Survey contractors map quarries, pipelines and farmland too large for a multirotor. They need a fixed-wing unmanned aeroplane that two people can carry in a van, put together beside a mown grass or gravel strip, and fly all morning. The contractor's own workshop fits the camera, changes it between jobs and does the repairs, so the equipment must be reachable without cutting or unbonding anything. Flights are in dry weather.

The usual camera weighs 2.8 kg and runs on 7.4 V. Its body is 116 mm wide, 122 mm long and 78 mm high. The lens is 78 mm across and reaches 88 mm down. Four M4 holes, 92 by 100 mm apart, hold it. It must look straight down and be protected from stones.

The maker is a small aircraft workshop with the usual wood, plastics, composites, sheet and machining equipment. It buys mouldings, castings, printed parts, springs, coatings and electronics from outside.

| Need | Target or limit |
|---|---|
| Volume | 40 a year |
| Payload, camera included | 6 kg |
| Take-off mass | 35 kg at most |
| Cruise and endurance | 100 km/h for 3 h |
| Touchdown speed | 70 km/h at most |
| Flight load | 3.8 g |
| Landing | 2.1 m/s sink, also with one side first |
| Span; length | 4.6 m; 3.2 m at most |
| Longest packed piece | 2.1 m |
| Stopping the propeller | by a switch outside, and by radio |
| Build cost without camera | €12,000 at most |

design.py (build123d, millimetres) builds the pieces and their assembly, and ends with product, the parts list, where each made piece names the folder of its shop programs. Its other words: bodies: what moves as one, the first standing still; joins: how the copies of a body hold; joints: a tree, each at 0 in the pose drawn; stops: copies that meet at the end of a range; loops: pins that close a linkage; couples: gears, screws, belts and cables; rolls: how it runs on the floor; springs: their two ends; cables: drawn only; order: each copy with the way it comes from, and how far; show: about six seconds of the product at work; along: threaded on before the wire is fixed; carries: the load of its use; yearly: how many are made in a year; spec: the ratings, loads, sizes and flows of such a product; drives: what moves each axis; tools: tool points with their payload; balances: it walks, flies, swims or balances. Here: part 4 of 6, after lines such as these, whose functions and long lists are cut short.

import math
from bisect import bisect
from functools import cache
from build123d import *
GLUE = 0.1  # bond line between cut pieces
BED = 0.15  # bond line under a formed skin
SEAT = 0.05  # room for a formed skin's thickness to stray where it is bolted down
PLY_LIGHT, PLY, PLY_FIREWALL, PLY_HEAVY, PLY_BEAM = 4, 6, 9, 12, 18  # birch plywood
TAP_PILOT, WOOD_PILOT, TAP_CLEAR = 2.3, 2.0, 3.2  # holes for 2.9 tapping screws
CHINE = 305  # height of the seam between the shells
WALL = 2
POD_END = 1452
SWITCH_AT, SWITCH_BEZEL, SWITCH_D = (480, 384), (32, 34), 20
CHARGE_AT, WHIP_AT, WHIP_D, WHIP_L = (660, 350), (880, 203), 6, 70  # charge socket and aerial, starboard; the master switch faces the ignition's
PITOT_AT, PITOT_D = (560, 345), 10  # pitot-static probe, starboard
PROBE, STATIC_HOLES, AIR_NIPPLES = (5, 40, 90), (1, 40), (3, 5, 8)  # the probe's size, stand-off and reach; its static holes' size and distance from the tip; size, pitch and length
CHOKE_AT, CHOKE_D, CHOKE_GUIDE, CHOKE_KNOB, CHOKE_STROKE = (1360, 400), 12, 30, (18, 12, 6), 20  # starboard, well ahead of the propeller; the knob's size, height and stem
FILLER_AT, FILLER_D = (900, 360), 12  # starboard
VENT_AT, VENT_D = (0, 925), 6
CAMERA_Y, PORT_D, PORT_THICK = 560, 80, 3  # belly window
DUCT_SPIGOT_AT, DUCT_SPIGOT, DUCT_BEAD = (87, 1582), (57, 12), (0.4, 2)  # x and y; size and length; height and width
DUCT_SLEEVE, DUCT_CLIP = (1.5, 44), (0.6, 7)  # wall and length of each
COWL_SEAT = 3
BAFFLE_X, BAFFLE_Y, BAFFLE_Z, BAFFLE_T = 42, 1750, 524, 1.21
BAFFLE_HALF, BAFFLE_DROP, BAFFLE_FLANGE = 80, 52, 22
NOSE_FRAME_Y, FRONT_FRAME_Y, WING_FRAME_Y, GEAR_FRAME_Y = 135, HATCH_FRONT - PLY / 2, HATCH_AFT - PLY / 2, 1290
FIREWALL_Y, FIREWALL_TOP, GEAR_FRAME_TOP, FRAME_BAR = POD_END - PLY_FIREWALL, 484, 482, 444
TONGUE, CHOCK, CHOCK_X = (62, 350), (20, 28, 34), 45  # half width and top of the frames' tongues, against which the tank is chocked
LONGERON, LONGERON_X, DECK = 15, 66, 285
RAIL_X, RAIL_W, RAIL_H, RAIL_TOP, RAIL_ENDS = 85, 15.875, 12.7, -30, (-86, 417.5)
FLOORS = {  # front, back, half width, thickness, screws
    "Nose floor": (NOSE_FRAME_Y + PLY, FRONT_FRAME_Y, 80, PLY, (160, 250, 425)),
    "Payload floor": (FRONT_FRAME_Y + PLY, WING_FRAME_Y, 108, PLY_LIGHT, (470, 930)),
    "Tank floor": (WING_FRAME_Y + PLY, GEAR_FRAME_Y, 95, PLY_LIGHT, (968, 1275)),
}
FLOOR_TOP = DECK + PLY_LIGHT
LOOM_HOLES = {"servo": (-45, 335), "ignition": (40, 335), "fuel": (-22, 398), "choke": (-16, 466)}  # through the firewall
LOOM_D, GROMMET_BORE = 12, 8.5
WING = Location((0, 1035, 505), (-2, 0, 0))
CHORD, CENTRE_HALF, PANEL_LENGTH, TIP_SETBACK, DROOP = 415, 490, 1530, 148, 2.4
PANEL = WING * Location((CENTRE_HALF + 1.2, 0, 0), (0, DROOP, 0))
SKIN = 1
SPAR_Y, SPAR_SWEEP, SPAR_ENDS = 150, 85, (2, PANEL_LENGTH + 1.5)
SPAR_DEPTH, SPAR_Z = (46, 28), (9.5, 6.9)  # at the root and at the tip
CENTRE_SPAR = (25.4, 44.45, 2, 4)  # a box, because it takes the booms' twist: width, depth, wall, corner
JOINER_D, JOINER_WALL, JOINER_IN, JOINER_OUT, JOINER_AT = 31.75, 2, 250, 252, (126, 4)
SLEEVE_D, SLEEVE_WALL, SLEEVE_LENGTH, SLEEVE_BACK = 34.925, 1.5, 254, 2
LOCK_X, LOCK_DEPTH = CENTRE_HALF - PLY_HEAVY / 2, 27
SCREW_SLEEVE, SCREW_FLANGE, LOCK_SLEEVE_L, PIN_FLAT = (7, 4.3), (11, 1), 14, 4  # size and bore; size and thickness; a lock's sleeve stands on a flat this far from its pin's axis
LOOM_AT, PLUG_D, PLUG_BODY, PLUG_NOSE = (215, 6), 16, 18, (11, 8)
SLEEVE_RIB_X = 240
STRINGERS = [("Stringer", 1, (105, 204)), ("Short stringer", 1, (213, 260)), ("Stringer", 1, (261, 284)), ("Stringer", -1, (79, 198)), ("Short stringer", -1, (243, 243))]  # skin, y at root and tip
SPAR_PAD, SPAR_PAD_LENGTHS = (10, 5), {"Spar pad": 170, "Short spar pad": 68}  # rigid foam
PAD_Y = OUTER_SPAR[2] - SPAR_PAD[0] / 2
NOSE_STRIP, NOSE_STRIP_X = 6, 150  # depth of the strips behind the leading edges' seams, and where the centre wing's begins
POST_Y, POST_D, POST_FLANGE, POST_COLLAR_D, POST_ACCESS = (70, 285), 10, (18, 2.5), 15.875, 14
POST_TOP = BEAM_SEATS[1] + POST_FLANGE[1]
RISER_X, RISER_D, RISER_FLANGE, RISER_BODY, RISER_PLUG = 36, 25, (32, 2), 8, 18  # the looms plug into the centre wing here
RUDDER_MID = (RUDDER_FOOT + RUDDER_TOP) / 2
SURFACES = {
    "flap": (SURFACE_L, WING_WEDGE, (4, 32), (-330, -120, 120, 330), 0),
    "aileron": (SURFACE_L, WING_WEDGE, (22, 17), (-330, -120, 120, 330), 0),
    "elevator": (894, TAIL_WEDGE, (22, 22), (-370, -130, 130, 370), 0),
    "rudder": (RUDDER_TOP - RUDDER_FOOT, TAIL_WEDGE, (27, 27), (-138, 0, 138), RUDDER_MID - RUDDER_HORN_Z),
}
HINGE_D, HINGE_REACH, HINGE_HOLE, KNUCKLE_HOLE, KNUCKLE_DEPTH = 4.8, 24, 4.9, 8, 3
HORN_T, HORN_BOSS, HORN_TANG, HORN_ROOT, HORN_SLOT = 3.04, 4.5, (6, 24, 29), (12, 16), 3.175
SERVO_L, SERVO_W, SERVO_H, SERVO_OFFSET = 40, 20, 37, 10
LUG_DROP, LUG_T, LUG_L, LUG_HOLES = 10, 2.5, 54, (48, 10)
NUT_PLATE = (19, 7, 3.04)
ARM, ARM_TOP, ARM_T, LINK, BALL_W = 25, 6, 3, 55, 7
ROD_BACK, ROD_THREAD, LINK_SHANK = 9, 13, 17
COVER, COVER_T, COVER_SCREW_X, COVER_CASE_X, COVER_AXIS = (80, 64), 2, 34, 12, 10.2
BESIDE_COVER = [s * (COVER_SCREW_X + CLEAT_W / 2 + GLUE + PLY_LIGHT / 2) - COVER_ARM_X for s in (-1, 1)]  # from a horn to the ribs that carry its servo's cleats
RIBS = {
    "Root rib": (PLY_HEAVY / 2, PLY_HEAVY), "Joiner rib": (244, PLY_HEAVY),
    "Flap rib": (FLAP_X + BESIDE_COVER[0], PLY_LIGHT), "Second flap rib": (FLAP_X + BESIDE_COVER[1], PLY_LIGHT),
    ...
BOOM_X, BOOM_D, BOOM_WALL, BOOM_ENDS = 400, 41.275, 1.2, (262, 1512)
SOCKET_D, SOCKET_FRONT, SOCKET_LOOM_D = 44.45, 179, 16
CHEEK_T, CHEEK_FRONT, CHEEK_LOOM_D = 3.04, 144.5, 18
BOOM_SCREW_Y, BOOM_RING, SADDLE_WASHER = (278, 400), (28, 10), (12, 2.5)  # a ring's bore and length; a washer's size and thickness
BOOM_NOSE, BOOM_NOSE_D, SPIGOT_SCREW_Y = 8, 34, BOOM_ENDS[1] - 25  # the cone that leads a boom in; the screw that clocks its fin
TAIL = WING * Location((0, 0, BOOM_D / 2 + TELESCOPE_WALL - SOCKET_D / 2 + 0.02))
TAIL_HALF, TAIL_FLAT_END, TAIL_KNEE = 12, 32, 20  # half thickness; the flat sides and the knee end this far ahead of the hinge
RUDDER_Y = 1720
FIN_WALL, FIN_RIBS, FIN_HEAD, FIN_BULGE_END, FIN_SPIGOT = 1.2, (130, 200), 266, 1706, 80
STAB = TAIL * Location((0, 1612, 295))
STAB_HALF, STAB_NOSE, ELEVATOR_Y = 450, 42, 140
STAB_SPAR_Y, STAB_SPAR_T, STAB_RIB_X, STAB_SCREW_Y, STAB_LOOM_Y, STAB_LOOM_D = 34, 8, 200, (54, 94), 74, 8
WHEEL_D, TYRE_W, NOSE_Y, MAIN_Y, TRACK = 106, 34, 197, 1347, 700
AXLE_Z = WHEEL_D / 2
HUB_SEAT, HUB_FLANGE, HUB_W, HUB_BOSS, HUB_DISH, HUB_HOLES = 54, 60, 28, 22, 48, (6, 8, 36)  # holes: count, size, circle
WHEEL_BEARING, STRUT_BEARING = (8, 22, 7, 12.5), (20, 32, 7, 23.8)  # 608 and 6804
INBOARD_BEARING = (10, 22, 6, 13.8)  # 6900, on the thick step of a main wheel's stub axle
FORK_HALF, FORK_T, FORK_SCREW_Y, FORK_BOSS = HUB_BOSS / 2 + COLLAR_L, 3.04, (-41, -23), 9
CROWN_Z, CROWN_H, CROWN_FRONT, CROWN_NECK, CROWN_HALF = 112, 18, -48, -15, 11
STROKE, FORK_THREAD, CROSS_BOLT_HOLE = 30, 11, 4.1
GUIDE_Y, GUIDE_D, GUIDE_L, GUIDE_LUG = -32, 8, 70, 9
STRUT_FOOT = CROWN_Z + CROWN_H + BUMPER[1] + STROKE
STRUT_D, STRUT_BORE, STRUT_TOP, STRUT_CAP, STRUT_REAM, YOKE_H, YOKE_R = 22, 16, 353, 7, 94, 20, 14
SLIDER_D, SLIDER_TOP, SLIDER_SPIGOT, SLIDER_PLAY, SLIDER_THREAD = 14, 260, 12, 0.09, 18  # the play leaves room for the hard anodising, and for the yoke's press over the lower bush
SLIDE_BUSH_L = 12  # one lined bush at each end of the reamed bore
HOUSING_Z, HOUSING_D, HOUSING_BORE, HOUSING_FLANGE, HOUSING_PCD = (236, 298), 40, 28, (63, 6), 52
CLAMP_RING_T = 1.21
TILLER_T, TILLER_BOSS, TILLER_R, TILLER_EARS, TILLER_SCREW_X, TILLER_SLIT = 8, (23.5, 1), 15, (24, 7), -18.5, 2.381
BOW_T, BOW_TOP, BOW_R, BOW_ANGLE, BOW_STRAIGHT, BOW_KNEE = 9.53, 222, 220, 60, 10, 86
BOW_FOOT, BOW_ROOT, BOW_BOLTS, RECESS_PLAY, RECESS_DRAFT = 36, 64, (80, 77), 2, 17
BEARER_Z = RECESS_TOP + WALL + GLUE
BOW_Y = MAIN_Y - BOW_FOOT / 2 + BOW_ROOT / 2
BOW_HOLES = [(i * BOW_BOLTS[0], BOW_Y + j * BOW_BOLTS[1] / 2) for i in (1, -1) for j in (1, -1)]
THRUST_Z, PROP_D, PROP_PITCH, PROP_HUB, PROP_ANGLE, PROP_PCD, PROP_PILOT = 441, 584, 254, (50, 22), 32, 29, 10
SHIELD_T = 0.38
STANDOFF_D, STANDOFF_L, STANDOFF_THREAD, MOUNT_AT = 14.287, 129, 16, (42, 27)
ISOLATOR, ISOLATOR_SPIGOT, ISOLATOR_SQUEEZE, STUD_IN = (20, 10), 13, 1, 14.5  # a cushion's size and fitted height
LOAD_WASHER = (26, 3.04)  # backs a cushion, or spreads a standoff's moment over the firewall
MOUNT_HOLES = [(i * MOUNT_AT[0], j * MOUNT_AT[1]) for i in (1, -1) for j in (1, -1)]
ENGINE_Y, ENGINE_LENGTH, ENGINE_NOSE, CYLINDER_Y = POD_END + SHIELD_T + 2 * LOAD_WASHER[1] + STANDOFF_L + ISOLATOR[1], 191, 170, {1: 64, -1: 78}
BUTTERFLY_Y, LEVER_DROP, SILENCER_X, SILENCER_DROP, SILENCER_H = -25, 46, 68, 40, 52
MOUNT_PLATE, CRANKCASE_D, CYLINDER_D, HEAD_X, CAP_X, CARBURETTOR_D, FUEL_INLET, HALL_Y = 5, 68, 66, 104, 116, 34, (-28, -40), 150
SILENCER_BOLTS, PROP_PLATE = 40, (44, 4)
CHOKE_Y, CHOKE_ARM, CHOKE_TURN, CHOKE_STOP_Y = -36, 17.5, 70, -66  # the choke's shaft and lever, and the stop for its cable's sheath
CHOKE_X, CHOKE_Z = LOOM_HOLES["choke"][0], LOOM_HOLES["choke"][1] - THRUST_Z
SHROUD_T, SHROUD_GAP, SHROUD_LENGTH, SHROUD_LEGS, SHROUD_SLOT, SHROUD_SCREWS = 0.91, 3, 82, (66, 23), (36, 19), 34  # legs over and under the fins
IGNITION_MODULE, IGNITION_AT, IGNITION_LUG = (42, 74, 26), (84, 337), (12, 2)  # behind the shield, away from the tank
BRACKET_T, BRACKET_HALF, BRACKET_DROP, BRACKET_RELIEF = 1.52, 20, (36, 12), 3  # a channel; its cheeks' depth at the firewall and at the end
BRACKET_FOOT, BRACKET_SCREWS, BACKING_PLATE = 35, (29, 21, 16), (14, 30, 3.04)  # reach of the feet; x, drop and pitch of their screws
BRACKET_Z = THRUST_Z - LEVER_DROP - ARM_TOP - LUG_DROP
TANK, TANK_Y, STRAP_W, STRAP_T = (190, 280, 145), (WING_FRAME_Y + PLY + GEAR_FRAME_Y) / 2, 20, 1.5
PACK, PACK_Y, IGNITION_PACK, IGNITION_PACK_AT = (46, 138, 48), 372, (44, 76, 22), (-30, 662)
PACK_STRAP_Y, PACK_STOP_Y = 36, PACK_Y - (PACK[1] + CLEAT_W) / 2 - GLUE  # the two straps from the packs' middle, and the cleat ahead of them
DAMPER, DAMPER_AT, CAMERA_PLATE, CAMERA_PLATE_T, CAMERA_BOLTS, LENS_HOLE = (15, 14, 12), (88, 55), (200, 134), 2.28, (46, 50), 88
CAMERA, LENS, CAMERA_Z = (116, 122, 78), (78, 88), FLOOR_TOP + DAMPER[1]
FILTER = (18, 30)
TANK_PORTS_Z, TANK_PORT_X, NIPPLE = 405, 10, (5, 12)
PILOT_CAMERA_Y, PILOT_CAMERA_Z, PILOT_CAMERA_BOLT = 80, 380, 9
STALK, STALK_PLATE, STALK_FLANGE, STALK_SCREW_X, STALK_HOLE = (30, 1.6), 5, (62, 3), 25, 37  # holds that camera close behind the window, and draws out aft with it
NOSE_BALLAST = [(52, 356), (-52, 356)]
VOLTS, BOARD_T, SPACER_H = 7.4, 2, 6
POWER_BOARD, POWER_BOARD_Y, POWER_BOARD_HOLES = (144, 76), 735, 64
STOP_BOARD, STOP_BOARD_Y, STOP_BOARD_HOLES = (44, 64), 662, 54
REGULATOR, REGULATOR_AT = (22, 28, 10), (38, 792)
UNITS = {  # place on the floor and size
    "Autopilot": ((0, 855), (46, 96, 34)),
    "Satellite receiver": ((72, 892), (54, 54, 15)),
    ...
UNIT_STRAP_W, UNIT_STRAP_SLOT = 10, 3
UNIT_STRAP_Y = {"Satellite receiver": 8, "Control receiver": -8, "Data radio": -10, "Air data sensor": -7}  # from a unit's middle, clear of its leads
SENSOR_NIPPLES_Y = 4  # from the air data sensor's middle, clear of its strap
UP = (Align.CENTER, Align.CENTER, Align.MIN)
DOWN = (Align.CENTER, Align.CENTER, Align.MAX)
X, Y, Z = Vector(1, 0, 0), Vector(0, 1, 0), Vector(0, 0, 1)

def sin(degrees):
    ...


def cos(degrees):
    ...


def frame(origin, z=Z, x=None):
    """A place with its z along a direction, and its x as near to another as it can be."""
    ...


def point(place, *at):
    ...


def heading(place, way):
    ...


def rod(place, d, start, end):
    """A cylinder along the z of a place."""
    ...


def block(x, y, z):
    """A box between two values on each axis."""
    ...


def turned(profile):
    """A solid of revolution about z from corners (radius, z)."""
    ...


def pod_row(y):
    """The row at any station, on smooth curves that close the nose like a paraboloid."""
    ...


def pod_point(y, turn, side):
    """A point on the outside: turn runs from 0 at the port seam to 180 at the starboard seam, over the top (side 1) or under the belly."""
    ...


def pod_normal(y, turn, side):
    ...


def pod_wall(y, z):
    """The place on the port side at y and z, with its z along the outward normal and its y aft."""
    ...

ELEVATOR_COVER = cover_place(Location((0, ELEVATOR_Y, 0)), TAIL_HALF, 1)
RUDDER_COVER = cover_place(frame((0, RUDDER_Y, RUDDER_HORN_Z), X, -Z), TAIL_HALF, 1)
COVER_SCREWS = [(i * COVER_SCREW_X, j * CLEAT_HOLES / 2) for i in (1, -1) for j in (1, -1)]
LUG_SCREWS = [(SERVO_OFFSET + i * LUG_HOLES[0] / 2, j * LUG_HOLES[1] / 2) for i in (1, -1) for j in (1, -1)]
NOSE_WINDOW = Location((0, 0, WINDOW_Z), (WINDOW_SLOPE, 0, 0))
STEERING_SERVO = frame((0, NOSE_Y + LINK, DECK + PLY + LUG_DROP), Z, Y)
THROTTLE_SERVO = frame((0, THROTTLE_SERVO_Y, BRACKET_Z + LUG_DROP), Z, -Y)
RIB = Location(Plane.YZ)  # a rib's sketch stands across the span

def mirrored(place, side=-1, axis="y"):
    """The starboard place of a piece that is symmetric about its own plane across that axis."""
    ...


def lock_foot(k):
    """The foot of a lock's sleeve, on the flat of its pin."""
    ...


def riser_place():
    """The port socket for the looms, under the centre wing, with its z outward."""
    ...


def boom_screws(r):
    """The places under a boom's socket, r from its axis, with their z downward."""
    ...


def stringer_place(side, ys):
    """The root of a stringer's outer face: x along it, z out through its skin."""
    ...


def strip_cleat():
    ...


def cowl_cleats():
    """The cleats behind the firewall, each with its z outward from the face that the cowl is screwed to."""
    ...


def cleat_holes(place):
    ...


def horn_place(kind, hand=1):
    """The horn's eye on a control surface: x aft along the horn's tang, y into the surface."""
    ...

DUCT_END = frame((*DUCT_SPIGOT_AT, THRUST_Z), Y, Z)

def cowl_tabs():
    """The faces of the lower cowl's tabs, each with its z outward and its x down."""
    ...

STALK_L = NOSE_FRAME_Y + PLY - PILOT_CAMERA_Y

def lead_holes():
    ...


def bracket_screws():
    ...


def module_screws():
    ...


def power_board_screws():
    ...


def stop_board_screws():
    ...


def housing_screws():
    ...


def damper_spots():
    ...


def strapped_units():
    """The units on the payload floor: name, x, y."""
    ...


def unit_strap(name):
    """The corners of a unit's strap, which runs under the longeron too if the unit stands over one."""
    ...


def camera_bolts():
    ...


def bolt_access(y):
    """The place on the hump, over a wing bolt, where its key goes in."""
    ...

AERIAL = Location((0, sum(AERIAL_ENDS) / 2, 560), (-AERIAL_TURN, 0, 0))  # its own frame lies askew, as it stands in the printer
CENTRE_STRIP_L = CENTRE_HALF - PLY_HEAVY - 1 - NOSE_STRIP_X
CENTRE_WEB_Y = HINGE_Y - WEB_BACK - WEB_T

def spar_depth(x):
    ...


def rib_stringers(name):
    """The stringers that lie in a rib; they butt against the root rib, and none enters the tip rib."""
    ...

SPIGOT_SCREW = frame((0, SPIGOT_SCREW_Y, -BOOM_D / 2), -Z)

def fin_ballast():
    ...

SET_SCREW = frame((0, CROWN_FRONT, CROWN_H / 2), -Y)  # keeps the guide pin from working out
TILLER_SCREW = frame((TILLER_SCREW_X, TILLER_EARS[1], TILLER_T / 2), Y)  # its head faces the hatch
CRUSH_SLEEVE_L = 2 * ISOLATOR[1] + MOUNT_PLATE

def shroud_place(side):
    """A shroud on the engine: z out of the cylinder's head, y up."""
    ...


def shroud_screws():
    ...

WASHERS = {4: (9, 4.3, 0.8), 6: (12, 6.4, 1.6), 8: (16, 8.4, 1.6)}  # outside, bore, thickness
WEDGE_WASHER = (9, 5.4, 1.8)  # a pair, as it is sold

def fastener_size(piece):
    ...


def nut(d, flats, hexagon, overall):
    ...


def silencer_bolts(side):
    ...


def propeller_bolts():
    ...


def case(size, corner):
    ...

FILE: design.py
def make_tank():
    ports = TANK_PORTS_Z - FLOOR_TOP
    with BuildPart() as tank:
        for inset, mode in ((0, Mode.ADD), (1.5, Mode.SUBTRACT)):
            shape = block(*((low + inset, high - inset) for low, high in ((-TANK[0] / 2, TANK[0] / 2), (-TANK[1] / 2, TANK[1] / 2), (0, TANK[2]))))
            add(shape.fillet(20 - inset, shape.edges()), mode=mode)
        add(rod(frame((0, -TANK[1] / 2, ports), -Y), 36, -1, 8))  # stopper with the filler and vent lines
        add([rod(frame((s * TANK_PORT_X, -TANK[1] / 2, ports), -Y), NIPPLE[0], 0, 8 + NIPPLE[1]) for s in (1, -1)])
        add(rod(frame((LOOM_HOLES["fuel"][0], TANK[1] / 2, LOOM_HOLES["fuel"][1] - FLOOR_TOP), Y), NIPPLE[0], -1, NIPPLE[1]))
    return tank.part


def strap(corners, radius, width=STRAP_W):
    """A closed strap round the corners (x, z) of its port half, of which the first is rounded."""
    with BuildPart() as piece:
        with BuildSketch(Plane.XZ):
            with BuildSketch(mode=Mode.PRIVATE) as inside:
                Polygon(*corners[::-1], *((-x, z) for x, z in corners), align=None)
                fillet(inside.vertices().group_by(Axis.Y)[-1], radius)
            offset(inside.face(), STRAP_T, mode=Mode.ADD)
            add(inside.face(), mode=Mode.SUBTRACT)
        extrude(amount=width / 2, both=True)
    return piece.part


def make_tank_strap():
    return strap([(TANK[0] / 2, TANK[2]), (TANK[0] / 2, -PLY_LIGHT), (LONGERON_X + LONGERON / 2, -PLY_LIGHT - LONGERON)], 20)


def make_pack_strap():
    return strap([(PACK[0] + 0.5, PACK[2]), (PACK[0] + 0.5, -PLY)], 4)


def make_ignition_strap():
    return strap([(IGNITION_PACK[0] / 2, IGNITION_PACK[2]), (IGNITION_PACK[0] / 2, -PLY_LIGHT)], 4)


def make_unit_strap(name):
    return strap(unit_strap(name), 2, UNIT_STRAP_W)


def make_flight_pack():
    return case(PACK, 4)


def make_ignition_pack():
    return case(IGNITION_PACK, 4)


def make_unit(name):
    return case(UNITS[name][1], 2)


def air_nipples(z, way):
    """The pitot and the static nipple, side by side along y."""
    d, pitch, length = AIR_NIPPLES
    return [rod(frame((0, s * pitch / 2, z), way), d, -1, length) for s in (1, -1)]


def make_air_data_sensor():  # both its sensors are sealed from the pod: airspeed is read between the two lines, and height from the static one
    with BuildPart() as sensor:
        add(make_unit("Air data sensor"))
        add([nipple.translate(Y * SENSOR_NIPPLES_Y) for nipple in air_nipples(UNITS["Air data sensor"][1][2], Z)])
    return sensor.part


def make_regulator():
    return case(REGULATOR, 2)


def make_ignition_module():
    (wide, long, _), (lug, thick) = IGNITION_MODULE, IGNITION_LUG
    with BuildPart() as module:
        add(case(IGNITION_MODULE, 2))
        Box(wide / 2, long + 2 * lug, thick, align=UP)
        with GridLocations(0, long + lug, 1, 2):
            Hole(TAP_CLEAR / 2)
    return module.part


def make_fuel_filter():  # z = 0 on the heat shield; its bowl screws off inside the cowl
    with BuildPart() as body:
        Cylinder(FILTER[0] / 2, FILTER[1], align=UP)
        Cylinder((LOOM_D - GLUE) / 2, PLY_FIREWALL + SHIELD_T, align=DOWN)
        add(rod(Location(), NIPPLE[0], -PLY_FIREWALL - SHIELD_T - NIPPLE[1], FILTER[1] + NIPPLE[1]))
    return body.part


def wall_fitting(d, flange):
    """A bulkhead fitting: z = 0 is the outside of the wall."""
    return turned([(0, -8 - NIPPLE[1]), (NIPPLE[0] / 2, -8 - NIPPLE[1]), (NIPPLE[0] / 2, -8), (d / 2, -8), (d / 2, 0), (flange / 2, 0), (flange / 2 - 1, 2), (0, 2)])


def make_filler():
    with BuildPart() as filler:
        add(wall_fitting(FILLER_D, 20))
        Cylinder(4, 6, align=UP)
    return filler.part


def make_vent():
    with BuildPart() as vent:
        add(wall_fitting(VENT_D, 20))
        Hole(1.5)
    return vent.part


def make_filler_nut():
    return nut(FILLER_D, 17, 3, 3)


def make_choke_nut():
    return nut(CHOKE_D, 17, 3, 3)


def make_bulkhead_nut():
    return nut(6, 10, 3.2, 3.2)


def make_aerial():
    with BuildPart() as aerial:
        add(wall_fitting(WHIP_D, 16))
        add(turned([(0, 1), (4.5, 1), (3.5, WHIP_L - 2), (2, WHIP_L), (0, WHIP_L)]))
    return aerial.part


def make_pitot():  # the bore at its tip leads to one nipple, and the ring of static holes to the other; the tubes inside aren't drawn
    (d, out, reach), (hole, back) = PROBE, STATIC_HOLES
    with BuildPart() as pitot:
        add(turned([(0, -8), (PITOT_D / 2, -8), (PITOT_D / 2, 0), (PITOT_D / 2 + 4, 0), (PITOT_D / 2 + 3, 2), (0, 2)]))
        add(air_nipples(-8, -Z))
        with BuildLine() as path:
            FilletPolyline((0, 0, 0), (0, 0, out), (0, -reach, out), radius=15)
        with BuildSketch():
            Circle(d / 2)
        sweep(path=path.line)
        add(rod(frame((0, -reach, out), Y), 2, 0, back / 2), mode=Mode.SUBTRACT)
        add([rod(frame((0, back - reach, out), way), hole, hole, d) for way in (X, -X, Z, -Z)], mode=Mode.SUBTRACT)
    return pitot.part


def make_switch():
    with BuildPart() as switch:
        with BuildSketch():
            RectangleRounded(*SWITCH_BEZEL, 4)
        extrude(amount=2.5)
        with BuildSketch(Plane.XZ):
            Polygon((-9, 2), (9, 2), (9, 6), (0, 3.5), (-9, 3.2), align=None)
        extrude(amount=6, both=True)
        Cylinder(SWITCH_D / 2 - GLUE, 22, align=DOWN)
    return switch.part


def make_charge_socket():  # under its cap
    with BuildPart() as socket:
        Cylinder(SWITCH_D / 2 + 3, 5, align=UP)
        chamfer(socket.edges().sort_by(Axis.Z)[-1], 1)
        Cylinder(SWITCH_D / 2 - GLUE, 22, align=DOWN)
    return socket.part


def make_switch_nut():
    return nut(SWITCH_D - 2 * GLUE, 24, 3, 4)


def make_mapping_camera():  # z = 0 on its plate
    with BuildPart() as camera:
        Box(*CAMERA, align=UP)
        fillet(camera.edges().filter_by(Axis.Z), 6)
        Cylinder(LENS[0] / 2, LENS[1], align=DOWN)
        add([rod(Location(at), 4, 0, 12) for at in camera_bolts()], mode=Mode.SUBTRACT)
    return camera.part


def make_pilot_camera():  # it looks along z
    with BuildPart() as camera:
        Box(26, 26, 18, align=UP)
        fillet(camera.edges().filter_by(Axis.Z), 2)
        Cylinder(7, 32, align=UP)
        add([rod(Location((s * PILOT_CAMERA_BOLT, 0)), 3, 0, 6) for s in (1, -1)], mode=Mode.SUBTRACT)
    return camera.part


# ---------------------------------------------------------------- where each copy stands, what holds it, and in which order it goes in

PLACES, BODIES = {}, {"airframe": []}
JOINS, JOINTS, LOOPS, COUPLES, DRIVES, STOPS, SPRINGS, WHEELS, GROUPS = ([] for _ in range(9))
HAND = {1: "Port", -1: "Starboard"}
SERVO_DRIVE = {"rated": 1.0, "peak": 2.9, "speed": 400}


def numbers(vector, digits=3):
    return [round(n, digits) + 0.0 for n in Vector(vector)]


class Group:
    """Pieces that are put together aside. Places are given for the port side; side -1 mirrors them."""

    def __init__(self, name, side=1):
        self.name, self.side, self.steps = name, side, []

    def flipped(self, vector):
        return Vector(self.side * vector.X, vector.Y, vector.Z)

    def enter(self, piece, place, body=None, plane="y"):
        """Registers a copy of a piece that is symmetric across that axis of its own."""
        PLACES.setdefault(piece, []).append(mirrored(place, self.side, plane))
        name = f"{piece}-{len(PLACES[piece])}"
        if body:
            BODIES.setdefault(body, []).append(name)
        return name

    def step(self, names, way=None, travel=0, **more):
        way = {"from": numbers(self.flipped(way).normalized(), 5), "travel": travel} if travel else {}
        self.steps.append({"put": names, **way, **more})

    def put(self, piece, place, way=None, travel=0, to=(), join="glue", body=None, plane="y", **more):
        name = self.enter(piece, place, body, plane)
        self.step([name], way, travel, **more)
        JOINS.extend([name, other, join] for other in to)
        return name

    def screw(self, piece, places, body=None):
        """Screws, or nuts, which come along their own z."""
        travel = max(sum(fastener_size(piece)), 14)
        return [self.put(piece, place, heading(place, Z), travel, body=body) for place in places]

    def take(self, group, way=None, travel=0):
        GROUPS.append({"group": group.name, "steps": group.steps})
        self.step(["@" + group.name], way, travel)

    def aside(self, name):
        return Group(name, self.side)

    def pivot(self, place):
        axis = heading(place, Z)
        return {"at": numbers(self.flipped(place.position)), "axis": numbers(self.flipped(axis) * self.side, 6)}

    def hinge(self, name, moves, place, on="airframe", **more):
        JOINTS.append({"name": name, "type": "hinge", "on": on, "moves": moves, **self.pivot(place), **more})


def raised(place, z, flip=False):
    return place * Location((0, 0, z), (180 * flip, 0, 0))


def fit_servo(group, name, place, arm, travel):
    """A servo whose arm points that way; gives the place of the arm's hole."""
    output = frame(place.position, heading(place, Z), arm)
    parts = [group.enter("Servo", place), group.enter("Servo arm", output, f"{name} arm")]
    group.step(parts, *travel)
    group.hinge(f"{name} servo", f"{name} arm", output)
    DRIVES.append({"joint": name, "by": parts, **SERVO_DRIVE})
    return output * Location((ARM, 0, ARM_TOP))


def bolt_servo(group, place, screw, carrier, through):
    for s in (1, -1):
        group.put("Nut plate", place * Location((SERVO_OFFSET + s * LUG_HOLES[0] / 2, 0, -LUG_DROP - through - NUT_PLATE[2])), heading(place, -Z), 35, [carrier])
    group.screw(screw, [place * Location((*at, LUG_T - LUG_DROP)) for at in LUG_SCREWS])


def fit_pushrod(group, name, arm, horn, body, horn_thick):
    """The rod from a servo's arm to a horn of the same length. A locknut backs each ball's screw where the thread is short."""
    axis, ends = heading(arm, Z), [point(at, 0, 0, BALL_W / 2) for at in (arm, horn)]
    way = ends[1] - ends[0]
    way = (way - axis * way.dot(axis)).normalized()
    link = group.aside(f"{name} linkage")
    link.put("Pushrod", frame(ends[0] + way * ROD_BACK, way), body=f"{name} rod")
    for end, sign, ball_body in zip(ends, (1, -1), (f"{name} arm", body)):
        at = frame(end, axis, way * sign)
        link.put("Jam nut", frame(end + way * sign * LINK_SHANK, way * sign, axis.cross(way)), way * -sign, 14, body=f"{name} rod")
        link.step([link.enter("Link eye", at, f"{name} rod"), link.enter("Link ball", at, ball_body)], way * -sign, 12)
    group.take(link, axis, 12)
    for place, carrier, thick in ((arm, f"{name} arm", ARM_T), (horn, body, horn_thick)):
        group.screw("Screw M3x16", [raised(place, BALL_W)], carrier)
        if thick < TILLER_T:
            group.put("Locknut M3", raised(place, -thick, True), body=carrier, path=[numbers(group.flipped(heading(place, way))) for way in (Z * -7, X * 20)])
    group.hinge(f"{name} link", f"{name} rod", raised(arm, BALL_W / 2), on=f"{name} arm")
    LOOPS.append({"between": [f"{name} rod", body], **group.pivot(raised(horn, BALL_W / 2))})


def fit_surface(group, name, piece, kind, place, web, cover, output, limits):
    """A control surface on its pin hinges, its servo on a cover, and the rod between them."""
    surface = group.aside(name)
    blade = surface.put(piece, place, body=name, plane="x")
    horn = place * horn_place(kind)
    surface.put("Horn", horn, heading(horn, -Y), HORN_TANG[2], [blade], body=name, plane="z")
    for x in SURFACES[kind][3]:
        at = place * Location((x, 0, 0))
        halves = [surface.enter("Hinge fork", at, plane="x"), surface.enter("Hinge tongue", at, name, "x")]
        surface.step(halves, heading(at, -Y), HINGE_REACH + 5)
        JOINS.extend([[halves[0], web, "glue"], [halves[1], blade, "glue"]])
    group.take(surface, heading(place, Y), HINGE_REACH + 5)
    group.hinge(name, name, frame(place.position, heading(place, -X)), range=list(limits))
    unit = group.aside(f"{name} servo unit")
    unit.put("Servo cover", cover)
    servo = cover * frame((COVER_CASE_X, output * SERVO_OFFSET, COVER_AXIS), X, Y * -output)
    arm = fit_servo(unit, name, servo, heading(cover, -Z), (heading(cover, Z), 45))
    unit.screw("Tapping screw", [servo * Location((*at, LUG_T - LUG_DROP)) for at in LUG_SCREWS])
    group.take(unit, heading(cover, -Z), 30)
    group.screw("Tapping screw", [raised(cover * Location(at), -COVER_T, True) for at in COVER_SCREWS])
    fit_pushrod(group, name, arm, raised(horn, HORN_T / 2), name, HORN_T)


def cover_cleats(group, cover, skin, ribs):
    for s, beside in zip((-1, 1), ribs):
        group.put("Cleat", raised(cover * Location((s * COVER_SCREW_X, 0, 0)), SKIN + GLUE / 2, True), heading(cover, Z), 25, [skin, beside])


def fit_bearing(group, size, place, way, inner_body, outer_body, seat):
    rings = [group.enter(f"{size} inner ring", place, inner_body), group.enter(f"{size} outer ring", place, outer_body)]
    group.step(rings, way, 12)
    JOINS.append([rings[1], seat, "press"])


def wheel(name, centre, carrier, side=1, stub=False):
    """A wheel with its bearings, about the z of its place. On a stub axle the inboard bearing is the wider in its bore, and the axle's step is the spacer."""
    group, axis, half = Group(name, side), heading(centre, Z), HUB_BOSS / 2
    hub = group.put("Wheel hub", centre, body=name)
    if stub:
        fit_bearing(group, "Inboard bearing", raised(centre, WHEEL_BEARING[2] - half - INBOARD_BEARING[2]), -axis, carrier, name, hub)
    else:
        fit_bearing(group, "Wheel bearing", raised(centre, -half), -axis, carrier, name, hub)
        group.put("Bearing spacer", raised(centre, WHEEL_BEARING[2] - half), axis, 25, body=carrier)
    fit_bearing(group, "Wheel bearing", raised(centre, half - WHEEL_BEARING[2]), axis, carrier, name, hub)
    WHEELS.append([name, group.put("Tyre", centre, axis, 40, [hub], "glue", name)])
    group.hinge(name, name, centre, on=carrier or "airframe")
    return group


def across(y):
    """A sketch (x, z) standing across the aircraft."""
    return frame((0, y, 0), -Y, X)


def build_skeleton(pod):
    longerons = [pod.enter("Longeron", Location((s * LONGERON_X, 0, DECK))) for s in (1, -1)]
    pod.step(longerons)
    frames = {piece: pod.put(piece, across(y + PLY / 2), -Y, y - NOSE_FRAME_Y + 20, longerons)
              for piece, y in (("Wing frame", WING_FRAME_Y), ("Front frame", FRONT_FRAME_Y), ("Nose frame", NOSE_FRAME_Y))}
    frames["Gear frame"] = pod.put("Gear frame", across(GEAR_FRAME_Y + PLY / 2), Y, 180, longerons)
    bearers = [pod.put("Gear bearer", Location((s * BOW_BOLTS[0], BOW_Y, BEARER_Z)), Y, 20, [frames["Gear frame"]]) for s in (1, -1)]
    frames["Firewall"] = pod.put("Firewall", across(FIREWALL_Y + PLY_FIREWALL / 2), Y, 20, longerons + bearers)
    for s in (1, -1):
        pod.put("Backing plate", across(FIREWALL_Y) * Location((s * BRACKET_SCREWS[0], BRACKET_Z - BRACKET_SCREWS[1])), -Y, 15, [frames["Firewall"]])
    return frames, bearers


def build_floors(pod):
    floors = {}
    for name, (_, _, _, thick, screws) in FLOORS.items():
        if name == "Nose floor":
            floors[name] = build_nose_floor(pod)
        elif name == "Payload floor":
            floors[name] = build_payload_floor(pod)
        else:
            floors[name] = pod.put(name, Location((0, 0, DECK)), Z, 300)
        pod.screw("Tapping screw", [Location((s * LONGERON_X, y, DECK + thick)) for y in screws for s in (1, -1)])
    return floors


def build_payload_floor(pod):
    group, feet = Group("payload floor"), [Location((x, CAMERA_Y + y, DECK)) for x, y in damper_spots()]
    floor_copy = group.put("Payload floor", Location((0, 0, DECK)))
    group.step([group.enter("Damper", raised(at, PLY_LIGHT)) for at in feet], Z, 16)
    group.step([group.enter("Washer M4", raised(at, 0, True)) for at in feet], -Z, 12)
    group.screw("Locknut M4", [raised(at, -WASHERS[4][2], True) for at in feet])
    pod.take(group, Z, 300)
    return floor_copy


STEERING_ARM = []


def build_nose_floor(pod):
    group, top = Group("nose floor"), DECK + PLY
    floor_copy = group.put("Nose floor", Location((0, 0, DECK)), to=["Longeron-1", "Longeron-2"])
    housing = group.put("Strut housing", Location((0, NOSE_Y, DECK)), -Z, 25)
    group.put("Clamp ring", Location((0, NOSE_Y, top)), Z, 12)
    group.screw("Button screw M4x12", [Location((x, y, top + CLAMP_RING_T)) for x, y in housing_screws()])
    fit_bearing(group, "Strut bearing", Location((0, NOSE_Y, HOUSING_Z[0])), -Z, "strut", None, housing)
    group.put("Strut spacer", Location((0, NOSE_Y, HOUSING_Z[0] + STRUT_BEARING[2])), Z, 60, body="strut")
    fit_bearing(group, "Strut bearing", Location((0, NOSE_Y, HOUSING_Z[1] - STRUT_BEARING[2])), Z, "strut", None, housing)
    STEERING_ARM.append(fit_servo(group, "steering", STEERING_SERVO, X, (Z, 40)))
    bolt_servo(group, STEERING_SERVO, "Screw M3x12", floor_copy, PLY)
    stop = frame((0, PACK_STOP_Y, top), -Z, Y)
    group.put("Cleat", stop, Z, 15)
    group.screw("Tapping screw", [raised(at, PLY) for at in cleat_holes(stop)])
    pod.take(group, Z, 320)
    pod.put("Strut plate", Location(), -Z, 30, [housing, "Nose frame-1"])
    return floor_copy


def build_nose_leg(pod):
    leg, axis = Group("nose leg"), Location((0, NOSE_Y, 0))
    strut = leg.put("Strut tube", raised(axis, STRUT_FOOT), body="strut")
    leg.put("Guide yoke", raised(axis, STRUT_FOOT), -Z, 25, [strut], "press", "strut")
    spring = leg.put("Strut spring", raised(axis, SLIDER_TOP), -Z, STRUT_TOP - STRUT_FOOT, body="strut")
    for z in (STRUT_REAM - SLIDE_BUSH_L, 0):
        leg.put("Slide bush", raised(axis, STRUT_FOOT + z), -Z, z + SLIDE_BUSH_L + 5, [strut], "press", "strut")
    fork = Group("nose fork")
    crown = fork.put("Fork crown", raised(axis, CROWN_Z), body="fork")
    fork.put("Guide pin", Location((0, NOSE_Y + GUIDE_Y, CROWN_Z)), Z, 25, [crown], "press", "fork")
    fork.screw("Set screw", [raised(axis, CROWN_Z) * SET_SCREW], "fork")
    slider = fork.put("Slider", raised(axis, CROWN_Z), Z, 25, body="fork")
    bumper = fork.put("Bumper", raised(axis, CROWN_Z + CROWN_H), Z, SLIDER_TOP - CROWN_Z, [slider], "press", "fork")
    bolt = frame((0, NOSE_Y, CROWN_Z + CROWN_H / 2), X)
    fork.screw("Screw M4x30", [raised(bolt, CROWN_HALF)], "fork")
    fork.screw("Locknut M4", [raised(bolt, -CROWN_HALF, True)], "fork")
    axle = frame((0, NOSE_Y, AXLE_Z), X, Y)
    for s in (1, -1):
        fork.put("Fork plate", raised(axle, s * (FORK_HALF + FORK_T / 2)), X * s, 10, body="fork")
        fork.screw("Button screw M4x12", [frame((s * (FORK_HALF + FORK_T), NOSE_Y + y, CROWN_Z + CROWN_H / 2), X * s) for y in FORK_SCREW_Y], "fork")
    nose_wheel = wheel("nose wheel", axle, "fork")
    for s in (1, -1):
        nose_wheel.put("Axle collar", raised(axle, s * HUB_BOSS / 2, s < 0), X * s, 14, body="fork")
    fork.take(nose_wheel, -Z, 120)
    fork.screw("Nose axle", [raised(axle, FORK_HALF + FORK_T)], "fork")
    fork.screw("Locknut M8", [raised(axle, -FORK_HALF - FORK_T, True)], "fork")
    leg.take(fork, -Z, SLIDER_TOP - STRUT_FOOT + 10)
    leg.put("Stop sleeve", raised(axis, SLIDER_TOP), Z, 105, body="fork")
    stop = leg.put("Washer M6", raised(axis, STRUT_TOP), Z, 10, body="fork")
    leg.screw("Strut stop screw", [raised(axis, STRUT_TOP + WASHERS[6][2])], "fork")
    pod.take(leg, -Z, 160)
    tiller = raised(axis, HOUSING_Z[1] + TILLER_BOSS[1])
    pod.put("Tiller", tiller, Z, 70, [strut], "clamp", "strut")
    pod.screw("Screw M3x16", [tiller * TILLER_SCREW], "strut")
    pod.hinge("steering", "strut", tiller, range=[-30, 30])
    fit_pushrod(pod, "steering", STEERING_ARM[0], tiller * Location((ARM, 0, TILLER_T)), "strut", TILLER_T)
    JOINTS.append({"name": "suspension", "type": "slide", "on": "strut", "moves": "fork", "at": [0, NOSE_Y, STRUT_FOOT], "axis": [0, 0, 1], "range": [0, STROKE]})
    STOPS.extend([{"joint": "suspension", "at": 0, "between": [stop, strut]}, {"joint": "suspension", "at": STROKE, "between": [bumper, strut]}])
    SPRINGS.append({"copy": spring, "from": ["fork", [0, NOSE_Y, SLIDER_TOP]], "to": ["strut", [0, NOSE_Y, STRUT_TOP - STRUT_CAP]]})


def build_equipment(pod, frames, floors):
    for x, z in NOSE_BALLAST:
        pod.put("Tee nut", frame((x, NOSE_FRAME_Y, z), -Y), -Y, 12, [frames["Nose frame"]], "press")
    for name, y, way in (("Wing frame", WING_FRAME_Y + PLY, Y), ("Gear frame", GEAR_FRAME_Y, -Y)):
        for s in (1, -1):
            pod.put("Tank chock", Location(Vector(s * CHOCK_X, y, TONGUE[1] - 2 - CHOCK[2] / 2) + way * (CHOCK[1] / 2 + GLUE)), way, 15, [frames[name]])
    tank = pod.put("Fuel tank", Location((0, TANK_Y, FLOOR_TOP)), Z, 300)
    for s in (1, -1):
        pod.put("Tank strap", Location((0, TANK_Y + s * TANK[1] / 4, FLOOR_TOP)), to=[tank, floors["Tank floor"]], join="tie", in_place="tied")
    packs = [pod.put("Flight pack", Location((s * (PACK[0] + 1) / 2, PACK_Y, DECK + PLY)), Z, 60) for s in (1, -1)]
    for s in (1, -1):
        pod.put("Pack strap", Location((0, PACK_Y + s * PACK_STRAP_Y, DECK + PLY)), to=packs + [floors["Nose floor"]], join="tie", in_place="tied")
    crosswise = frame((*IGNITION_PACK_AT, FLOOR_TOP), Z, Y)
    pack = pod.put("Ignition pack", crosswise, Z, 60)
    pod.put("Ignition strap", crosswise, to=[pack, floors["Payload floor"]], join="tie", in_place="tied")
    for name, x, y in strapped_units():
        unit = pod.put(name, Location((x, y, FLOOR_TOP)), Z, 60)
        pod.put(f"{name} strap", Location((x, y + UNIT_STRAP_Y.get(name, 0), FLOOR_TOP)), to=[unit, floors["Payload floor"]], join="tie", in_place="tied")
    for board, at, screws in (("Power board", (0, POWER_BOARD_Y), power_board_screws()), ("Stop board", (LONGERON_X, STOP_BOARD_Y), stop_board_screws())):
        pod.step([pod.enter("Board spacer", Location((*spot, FLOOR_TOP))) for spot in screws], Z, 20)
        pod.put(board, Location((*at, FLOOR_TOP + SPACER_H)), Z, 40)
        pod.screw("Board screw", [Location((*spot, FLOOR_TOP + SPACER_H + BOARD_T)) for spot in screws])
    mount, plate = Group("camera mount"), Location((0, CAMERA_Y, CAMERA_Z))
    mount.put("Camera plate", plate)
    mount.put("Mapping camera", raised(plate, CAMERA_PLATE_T), Z, 100)
    mount.screw("Button screw M4x12", [raised(plate * Location(at), 0, True) for at in camera_bolts()])
    pod.take(mount, Z, 120)
    pod.screw("Locknut M4", [plate * Location((*at, CAMERA_PLATE_T)) for at in damper_spots()])
    eye, root = Group("pilot's eye"), frame((0, NOSE_FRAME_Y + PLY, PILOT_CAMERA_Z), -Y, X)
    eye.put("Camera stalk", root)
    eye.put("Pilot camera", raised(root, STALK_L), -Y, 20)
    for s in (1, -1):
        eye.put("Screw M3x10", raised(root * Location((s * PILOT_CAMERA_BOLT, 0)), STALK_L - STALK_PLATE, True), Y, STALK_L + 10)
    pod.take(eye, Y, 100)
    pod.screw("Short tapping screw", [raised(root * Location((s * STALK_SCREW_X, 0)), -STALK_FLANGE[1], True) for s in (1, -1)])


def fit_through_wall(group, piece, lock, place):
    """A fitting that goes through a shell from outside, and its nut."""
    group.put(piece, place, heading(place, Z), 30)
    group.put(lock, raised(place, -WALL - BED, True), heading(place, -Z), 25)


def insert_cleat(name, use, place, holder):
    """A cleat of the hatch or the cowl with its inserts."""
    group = Group(name)
    bar = group.put(f"{use} cleat", place, to=[holder])
    for at in cleat_holes(place):
        group.put(f"{use} insert", at, heading(at, Z), 10, [bar], "press")
    return group


CHOKE_KNOB_PLACE = mirrored(pod_wall(*CHOKE_AT))


def build_shells(pod, frames, bearers):
    notched = [frames[name] for name in ("Front frame", "Wing frame", "Gear frame")]
    strips = [pod.put("Seam strip", mirrored(Location((0, 0, CHINE)), s, "z"), X * s, 20, notched) for s in (1, -1)]
    belly = Group("belly")
    shell = belly.put("Belly shell", Location())
    belly.put("Belly window", Location((0, CAMERA_Y, CHINE - pod_row(CAMERA_Y)[2])), -Z, 10, [shell])
    fit_through_wall(belly, "Vent", "Bulkhead nut", frame(pod_point(VENT_AT[1], 90, -1), pod_normal(VENT_AT[1], 90, -1)))
    fit_through_wall(belly, "Aerial", "Bulkhead nut", mirrored(pod_wall(*WHIP_AT)))
    pod.take(belly, -Z, 130)
    JOINS.extend([shell, other, "glue"] for other in [*frames.values(), *strips, *bearers, "Strut plate-1"])
    build_nose_leg(pod)
    upper = Group("upper")
    top = upper.put("Upper shell", Location())
    upper.put("Nose window", NOSE_WINDOW, Z - Y, 40, [top])
    for s in (1, -1):
        cleat = raised(mirrored(strip_cleat(), s), -WALL - BED)
        upper.take(insert_cleat(f"{HAND[s].lower()} hatch cleat", "Hatch", cleat, top), heading(cleat, -Z), 15)
    fit_through_wall(upper, "Ignition switch", "Switch nut", pod_wall(*SWITCH_AT))
    for piece, lock, at in (("Master switch", "Switch nut", SWITCH_AT), ("Charge socket", "Switch nut", CHARGE_AT), ("Filler", "Filler nut", FILLER_AT)):
        fit_through_wall(upper, piece, lock, mirrored(pod_wall(*at)))
    knob, out = CHOKE_KNOB_PLACE, heading(CHOKE_KNOB_PLACE, Z)
    pull = [upper.enter("Choke guide", knob), upper.enter("Choke knob", knob, "choke knob")]
    upper.step(pull, out, CHOKE_GUIDE + 5)
    upper.put("Choke nut", raised(knob, -WALL - BED, True), -out, CHOKE_GUIDE + 5)
    JOINTS.append({"name": "choke knob", "type": "slide", "on": "airframe", "moves": "choke knob", **upper.pivot(knob), "range": [0, CHOKE_STROKE], "holds_by": pull})
    STOPS.append({"joint": "choke knob", "at": 0, "between": pull})
    pitot = mirrored(pod_wall(*PITOT_AT), -1, "x")
    upper.put("Pitot tube", pitot, heading(pitot, Z), 25, [top])
    pod.take(upper, Z, 280)
    JOINS.extend([top, other, "glue"] for other in [*frames.values(), *strips, shell])


def build_main_gear(pod):
    gear = Group("main gear")
    bow = gear.put("Main bow", Location((0, BOW_Y, BOW_TOP)))
    for side in (1, -1):
        leg, axle = Group(None, side), frame((TRACK / 2, MAIN_Y, AXLE_Z), X, Y)
        leg.put("Main axle", raised(axle, -FORK_HALF), X, 30)
        leg.put("Washer M8", raised(axle, -FORK_HALF - BOW_T, True), -X, 15)
        leg.screw("Locknut M8", [raised(axle, -FORK_HALF - BOW_T - WASHERS[8][2], True)])
        leg.take(wheel(f"{HAND[side].lower()} wheel", axle, None, side, stub=True), X, 40)
        leg.put("Washer M6", raised(axle, HUB_BOSS / 2), X, 15)
        leg.screw("Locknut M6", [raised(axle, HUB_BOSS / 2 + WASHERS[6][2])])
        gear.steps += leg.steps
    for s in (1, -1):
        gear.put("Bow pad", Location((s * BOW_BOLTS[0], BOW_Y, BOW_TOP)), Z, 10, [bow])
    pod.take(gear, -Z, 60)
    seats = [frame((*at, BEARER_Z), -Z) for at in BOW_HOLES]
    pod.step([pod.enter("Isolator sleeve", at) for at in seats], -Z, CRUSH_SLEEVE_L + 5)
    pod.step([pod.enter("Bow cushion", raised(at, BEARER_Z - BOW_TOP + BOW_T)) for at in seats], -Z, 10)
    pod.step([pod.enter("Load washer", raised(at, CRUSH_SLEEVE_L)) for at in seats], -Z, 10)
    pod.screw("Bolt M6x40", [raised(at, CRUSH_SLEEVE_L + LOAD_WASHER[1]) for at in seats])


ENGINE = Location((0, ENGINE_Y, THRUST_Z))
CHOKE_LEVER = ENGINE * Location((0, CHOKE_Y, CHOKE_Z), 180 - CHOKE_TURN / 2)
PROPELLER = frame((0, ENGINE_Y + ENGINE_LENGTH, THRUST_Z), Y, (cos(PROP_ANGLE), 0, sin(PROP_ANGLE)))

def build_power_plant(pod):
    face = POD_END + SHIELD_T
    pod.put("Heat shield", across(face - SHIELD_T / 2), Y, 30, ["Firewall-1"])
    pod.step([pod.enter("Grommet", frame((x, FIREWALL_Y, z), Y)) for x, z in lead_holes()], Y, 14)
    pod.put("Fuel filter", frame((LOOM_HOLES["fuel"][0], face, LOOM_HOLES["fuel"][1]), Y), Y, 30, ["Firewall-1"])
    for k, cleat in enumerate(cowl_cleats(), 1):
        pod.take(insert_cleat(f"cowl cleat {k}", "Cowl", cleat, "Firewall-1"), Y, 20)
    unit = Group("throttle servo unit")
    bracket = unit.put("Throttle bracket", Location((0, face, BRACKET_Z)))
    arm = fit_servo(unit, "throttle", THROTTLE_SERVO, X, (Z, 40))
    bolt_servo(unit, THROTTLE_SERVO, "Screw M3x8", bracket, BRACKET_T)
    pod.take(unit, Y, 30)
    pod.screw("Screw M3x16", [frame((x, face + BRACKET_T, z), Y) for x, z in bracket_screws()])
    pod.put("Ignition module", frame((IGNITION_AT[0], face, IGNITION_AT[1]), Y), Y, 30)
    pod.screw("Short tapping screw", [frame((x, face + IGNITION_LUG[1], z), Y) for x, z in module_screws()])
    motor, butterfly = Group("engine"), ENGINE * Location((0, BUTTERFLY_Y, -LEVER_DROP))
    parts = [motor.enter("Engine", ENGINE), motor.enter("Crankshaft", PROPELLER, "propeller"), motor.enter("Throttle lever", butterfly, "throttle"),
             motor.enter("Choke lever", CHOKE_LEVER, "choke")]
    motor.step(parts)
    faces = [ENGINE * frame((x, 0, z), -Y) for x, z in MOUNT_HOLES]
    stack = ISOLATOR[1] + LOAD_WASHER[1]

    def behind_plate(piece, height, clear):
        """Pieces that come in between the engine's plate and its cylinders, from above or below."""
        for at, (_, z) in zip(faces, MOUNT_HOLES):
            motor.put(piece, raised(at, -MOUNT_PLATE - height, True), path=[numbers(Y * clear), numbers(Z * 2 * z)])

    motor.step([motor.enter("Isolator", at) for at in faces], -Y, 15)
    behind_plate("Isolator", 0, MOUNT_PLATE)
    motor.step([motor.enter("Isolator sleeve", raised(at, ISOLATOR[1], True)) for at in faces], -Y, 30)
    motor.step([motor.enter("Load washer", raised(at, ISOLATOR[1])) for at in faces], -Y, 15)
    behind_plate("Load washer", ISOLATOR[1], 2)
    behind_plate("Locknut M6", stack, 1)
    motor.screw("Engine stud", [raised(at, stack + STUD_IN) for at in faces])
    motor.step([motor.enter("Engine standoff", raised(at, stack)) for at in faces], -Y, 20)
    motor.step([motor.enter("Load washer", raised(at, stack + STANDOFF_L)) for at in faces], -Y, 10)
    for side, y in CYLINDER_Y.items():
        shroud = ENGINE * shroud_place(side)
        motor.put("Cylinder shroud", shroud, X * side, SHROUD_LEGS[0] + 25)
        motor.put("Silencer", ENGINE * Location((side * SILENCER_X, y, -SILENCER_DROP)), -Z, 20)
        for piece, seats in (("Shroud screw", [raised(shroud * at, SHROUD_T) for at in shroud_screws()]), ("Silencer bolt", [raised(ENGINE * Location(at), -SILENCER_H, True) for at in silencer_bolts(side)])):
            motor.step([motor.enter("Wedge washer", at) for at in seats], heading(seats[0], Z), 10)
            motor.screw(piece, [raised(at, WEDGE_WASHER[2]) for at in seats])
    pod.take(motor, Y, 120)
    seats = [frame((x, FIREWALL_Y, THRUST_Z + z), -Y) for x, z in MOUNT_HOLES]
    pod.step([pod.enter("Load washer", at) for at in seats], -Y, 10)
    pod.screw("Bolt M6x30", [raised(at, LOAD_WASHER[1]) for at in seats])
    pod.hinge("throttle", "throttle", butterfly, range=[-37.5, 37.5])
    fit_pushrod(pod, "throttle", arm, butterfly * Location((ARM, 0, 0)), "throttle", ARM_T)
    pod.hinge("choke", "choke", CHOKE_LEVER, range=[0, CHOKE_TURN])
    COUPLES.append({"follows": "choke", "drive": "choke knob", "ratio": CHOKE_TURN / CHOKE_STROKE, "cable": True})
    hood = Group("cowl")
    top = hood.put("Upper cowl", Location())
    for spigot in (mirrored(DUCT_END, s) for s in (1, -1)):
        sleeve = hood.put("Duct sleeve", spigot, Y, DUCT_SPIGOT[1] + 5, [top], "clamp")
        hood.put("Duct clip", raised(spigot, 1.5), Y, DUCT_SLEEVE[1], [sleeve], "clamp")
    hood.put("Baffle", Location((0, BAFFLE_Y + 8 - BAFFLE_FLANGE, BAFFLE_Z)), -Z, 20)
    bosses = [Location((s * BAFFLE_X, BAFFLE_Y, BAFFLE_Z)) for s in (1, -1)]
    hood.screw("Baffle screw", [raised(at, 8) for at in bosses])
    hood.screw("Locknut M4", [raised(at, -BAFFLE_T, True) for at in bosses])
    pod.take(hood, Z, 280)
    chin = Group("lower cowl")
    bottom = chin.put("Lower cowl", Location())
    for at in cowl_tabs():
        chin.put("Cowl insert", at, heading(at, Z), 10, [bottom], "press")
    pod.take(chin, -Z, 120)
    pod.screw("Cowl screw", [raised(at, COWL_SEAT) for cleat in cowl_cleats() for at in cleat_holes(cleat)] + [raised(at, COWL_SEAT) for at in cowl_tabs()])
    pod.put("Propeller", PROPELLER, Y, 40, body="propeller")
    pod.put("Propeller plate", raised(PROPELLER, PROP_HUB[1]), Y, 15, body="propeller")
    pod.screw("Propeller bolt", [PROPELLER * Location((*at, PROP_HUB[1] + PROP_PLATE[1])) for at in propeller_bolts()], "propeller")
    pod.hinge("propeller", "propeller", PROPELLER)
    DRIVES.append({"joint": "propeller", "by": parts[:2], "rated": 6.4, "peak": 7, "speed": 45000})  # 5 kW at 7,500 rpm


ROOT_PLUG = PANEL * frame((-1.5, *LOOM_AT), X)
BOOM_PLUG = TAIL * frame((BOOM_X, BOOM_ENDS[0] - BOOM_NOSE, 0), Y, X)
TAIL_PLUG = STAB * Location((BOOM_X, STAB_LOOM_Y, -TAIL_HALF - SEAT))  # in the starboard fin only


def fit_socket(group, place, way, travel, holder):
    parts = [group.enter("Loom socket", place), group.enter("Socket mount", place)]
    group.step(parts, way, travel)
    JOINS.append([parts[1], holder, "glue"])


def build_centre_wing(pod):
    wing, up, aft, span = Group("centre wing"), heading(WING, Z), heading(WING, Y), heading(PANEL, X)
    spar = wing.put("Centre spar", WING * Location((0, SPAR_Y + CENTRE_SPAR[0] / 2, SPAR_Z[0])))
    ribs, sockets, strips = [], [], []
    for side in (1, -1):
        half = Group(None, side)
        beam = half.put("Centre beam", WING * Location((RAIL_X, 0, 0)) * RIB, X, CENTRE_HALF, [spar], plane="z")
        for y in POST_Y:
            foot = WING * Location((RAIL_X, y, RAIL_TOP))
            half.put("Post collar", foot, -up, 30, [half.put("Wing post", foot, up, 70, [beam]), beam])
        inner = half.put("Sleeve rib", WING * Location((SLEEVE_RIB_X + PLY_HEAVY / 2, 0, 0)) * RIB, X, CENTRE_HALF - SLEEVE_RIB_X + 10, [spar], plane="z")
        cheeks = [half.put("Boom cheek", WING * Location((x, 0, 0)) * RIB, X, CENTRE_HALF - x + 10, [spar], plane="z")
                  for x in (BOOM_X + s * (SOCKET_D / 2 + GLUE / 2 + CHEEK_T / 2) for s in (-1, 1))]
        end = half.put("End rib", WING * Location((LOCK_X, 0, 0)) * RIB, X, 20, [spar], plane="z")
        half.put("Sleeve", PANEL * frame((-SLEEVE_BACK, *JOINER_AT), -X), span, SLEEVE_LENGTH + 5, [inner, end])
        fit_socket(half, ROOT_PLUG, span, 25, end)
        holder, mouth = half.aside(f"{HAND[side].lower()} boom socket"), WING * frame((BOOM_X, SOCKET_FRONT, 0), Y, X)
        socket = holder.put("Boom socket", mouth, to=cheeks, plane="x")
        disc = holder.put("Socket disc", raised(mouth, BOOM_ENDS[0] - BOOM_NOSE - SOCKET_FRONT - PLY - 2), -aft, 90, [socket])
        fit_socket(holder, BOOM_PLUG, -aft, 90, disc)
        half.take(holder, aft, 140)
        half.put("Stub web", WING * across(CENTRE_WEB_Y + PLY / 2), aft, 110, [socket, end], plane="z")
        strips.append(half.put("Centre nose strip", WING * Location((NOSE_STRIP_X + CENTRE_STRIP_L / 2, SKIN + BED, 0)), -aft, 15, [inner], plane="x"))
        wing.steps += half.steps
        ribs += [beam, inner, end]
        sockets.append(socket)
    web = wing.put("Centre web", WING * across(CENTRE_WEB_Y + PLY / 2), aft, 110, sockets + ribs[:2] + ribs[3:5])
    lower = wing.put("Centre lower skin", WING, -up, 50, ribs + sockets + strips + [web])
    for side, socket in zip((1, -1), sockets):
        for at in boom_screws(SOCKET_D / 2):
            wing.put("Saddle washer", WING * mirrored(at, side), -up, 10, [socket])
        riser = WING * mirrored(riser_place(), side)
        parts = [wing.enter("Riser socket", riser), wing.enter("Riser plug", raised(riser, RISER_FLANGE[1]))]
        wing.step(parts, heading(riser, Z), 15)
        JOINS.append([parts[0], lower, "glue"])
    upper = wing.put("Centre upper skin", WING, up, 60, ribs[1:3] + ribs[4:] + sockets + strips + [web, lower])
    for side, end in zip((1, -1), ribs[2::3]):
        for foot in (WING * mirrored(lock_foot(k), side) for k in range(2)):
            wing.put("Lock sleeve", foot, heading(foot, Z), LOCK_SLEEVE_L + 5, [end, upper])
    wing.put("Aerial strip", AERIAL, Z, 10, [upper])
    pod.take(wing, Z, 120)
    pod.screw("Wing bolt", [WING * Location((s * RAIL_X, y, POST_TOP)) for y in POST_Y for s in (1, -1)])
    for at in (WING * mirrored(bolt_access(y), s) for y in POST_Y for s in (1, -1)):
        pod.put("Blanking plug", at, heading(at, Z), 6, [upper], "press")


def build_tail_boom(pod, side):
    hand, aft, up, fin_place = HAND[side], heading(WING, Y), heading(WING, Z), TAIL * Location((BOOM_X, 0, 0))
    tail = Group(f"{hand.lower()} tail boom", side)
    fin = tail.put(f"{hand} fin", fin_place, plane="x")
    inserts = [("Flanged insert", STAB * Location((BOOM_X, y, -TAIL_HALF))) for y in STAB_SCREW_Y] + [("Insert", fin_place * at) for at in fin_ballast()]
    for piece, at in inserts:
        tail.put(piece, at, heading(at, Z), 12, [fin], "press")
    if side < 0:
        tail.put("Tail socket", TAIL_PLUG, up, 18, [fin])
    front = raised(BOOM_PLUG, BOOM_NOSE)
    boom = tail.put("Boom", front, -aft, FIN_SPIGOT + 10, [fin], plane="x")
    tail.screw("Short tapping screw", [fin_place * SPIGOT_SCREW])
    for depth in (y - BOOM_ENDS[0] for y in BOOM_SCREW_Y[::-1]):
        tail.put("Boom ring", raised(front, depth - BOOM_RING[1] / 2), -aft, depth + 10, [boom], plane="x")
    disc = tail.put("Boom disc", BOOM_PLUG, -aft, 10, [boom])
    tail.put("Loom plug", BOOM_PLUG, -aft, 25, [disc])
    rudder = fin_place * frame((0, RUDDER_Y, RUDDER_MID), X, -Z)
    fit_surface(tail, f"{hand.lower()} rudder", f"{hand} rudder", "rudder", rudder, fin, fin_place * RUDDER_COVER, 1, (-25, 25))
    half = Group(None, side)
    half.take(tail, aft, CHORD - BOOM_ENDS[0] + 30)
    half.screw("Boom screw", [WING * at for at in boom_screws(SOCKET_D / 2 + SADDLE_WASHER[1])])
    pod.steps += half.steps


def build_stabiliser(pod):
    stab, up, aft = Group("stabiliser"), heading(STAB, Z), heading(STAB, Y)
    lower = stab.put("Stabiliser lower skin", STAB)
    spar = stab.put("Stabiliser spar", STAB * Location((0, STAB_SPAR_Y + STAB_SPAR_T / 2, 0)), up, 30, [lower])
    web = stab.put("Stabiliser web", STAB * Location((0, ELEVATOR_Y, 0)), up, 30, [lower])
    ribs = [stab.put(piece, STAB * Location((x, 0, 0)) * RIB, up, 30, [lower, spar, web])
            for piece, places in (("Stabiliser rib", [*BESIDE_COVER, STAB_RIB_X, -STAB_RIB_X]), ("Stabiliser block", [BOOM_X, -BOOM_X])) for x in places]
    cover_cleats(stab, STAB * ELEVATOR_COVER, lower, ribs[:2])
    stab.put("Tail plug", mirrored(TAIL_PLUG), -up, 12, [lower, ribs[-1]])
    strip = stab.put("Stabiliser nose strip", STAB * Location((0, SKIN + BED, 0)), up, 30, [lower])
    upper = stab.put("Stabiliser upper skin", STAB, up, 30, [lower, spar, web, strip, *ribs])
    for s, hard_rib in zip((1, -1), ribs[-2:]):
        for y in STAB_SCREW_Y:
            stab.put("Stabiliser sleeve", STAB * Location((s * BOOM_X, y, -TAIL_HALF)), up, 2 * TAIL_HALF + 5, [hard_rib, upper])
        stab.put("Stabiliser tip", mirrored(STAB * Location((STAB_HALF + GLUE, 0, 0)), s, "z"), X * s, 15, [lower, upper])
    fit_surface(stab, "elevator", "Elevator", "elevator", STAB * Location((0, ELEVATOR_Y, 0)), web, STAB * ELEVATOR_COVER, 1, (-20, 20))
    pod.take(stab, up, 60)
    pod.screw("Stabiliser screw", [STAB * Location((s * BOOM_X, y, TAIL_HALF + SCREW_FLANGE[1])) for y in STAB_SCREW_Y for s in (1, -1)])


def stiffen_panel(panel, line, spar, ribs):
    """The strip behind the nose, the stringers and the pads on the spar; gives those that the upper (1) and the lower skin are bonded to."""
    middle, sweep = (PLY_HEAVY + PANEL_LENGTH - PLY / 2) / 2, TIP_SETBACK / PANEL_LENGTH
    nose = PANEL * frame((middle, middle * sweep + SKIN + BED, 0), Z, (1, sweep, 0))
    strip = panel.put("Nose strip", nose, heading(nose, -Y), 15, ribs[2:-1], plane="x")
    under = {1: [strip], -1: [strip]}
    for k, (piece, side, ys) in enumerate(STRINGERS):
        at = PANEL * stringer_place(side, ys)
        under[side].append(panel.put(piece, at, heading(at, Z), 15, [copy for copy, name in zip(ribs, RIBS) if k in rib_stringers(name)]))
    stations = list(RIBS.values())
    for (inner, inner_t), (outer, outer_t) in zip(stations, stations[1:]):
        start, end = inner + inner_t / 2, outer - outer_t / 2
        piece = next(name for name, length in SPAR_PAD_LENGTHS.items() if length < end - start)
        x = (start + end) / 2 * math.hypot(1, SPAR_SWEEP / PANEL_LENGTH) + PAD_Y * SPAR_SWEEP / PANEL_LENGTH
        for side in (1, -1):
            at = line * frame((x, PAD_Y, side * (spar_depth(x) + GLUE) / 2), ((spar_depth(0) - spar_depth(1)) / 2, 0, side))
            under[side].append(panel.put(piece, at, heading(at, Z), 15, [spar]))
    return under
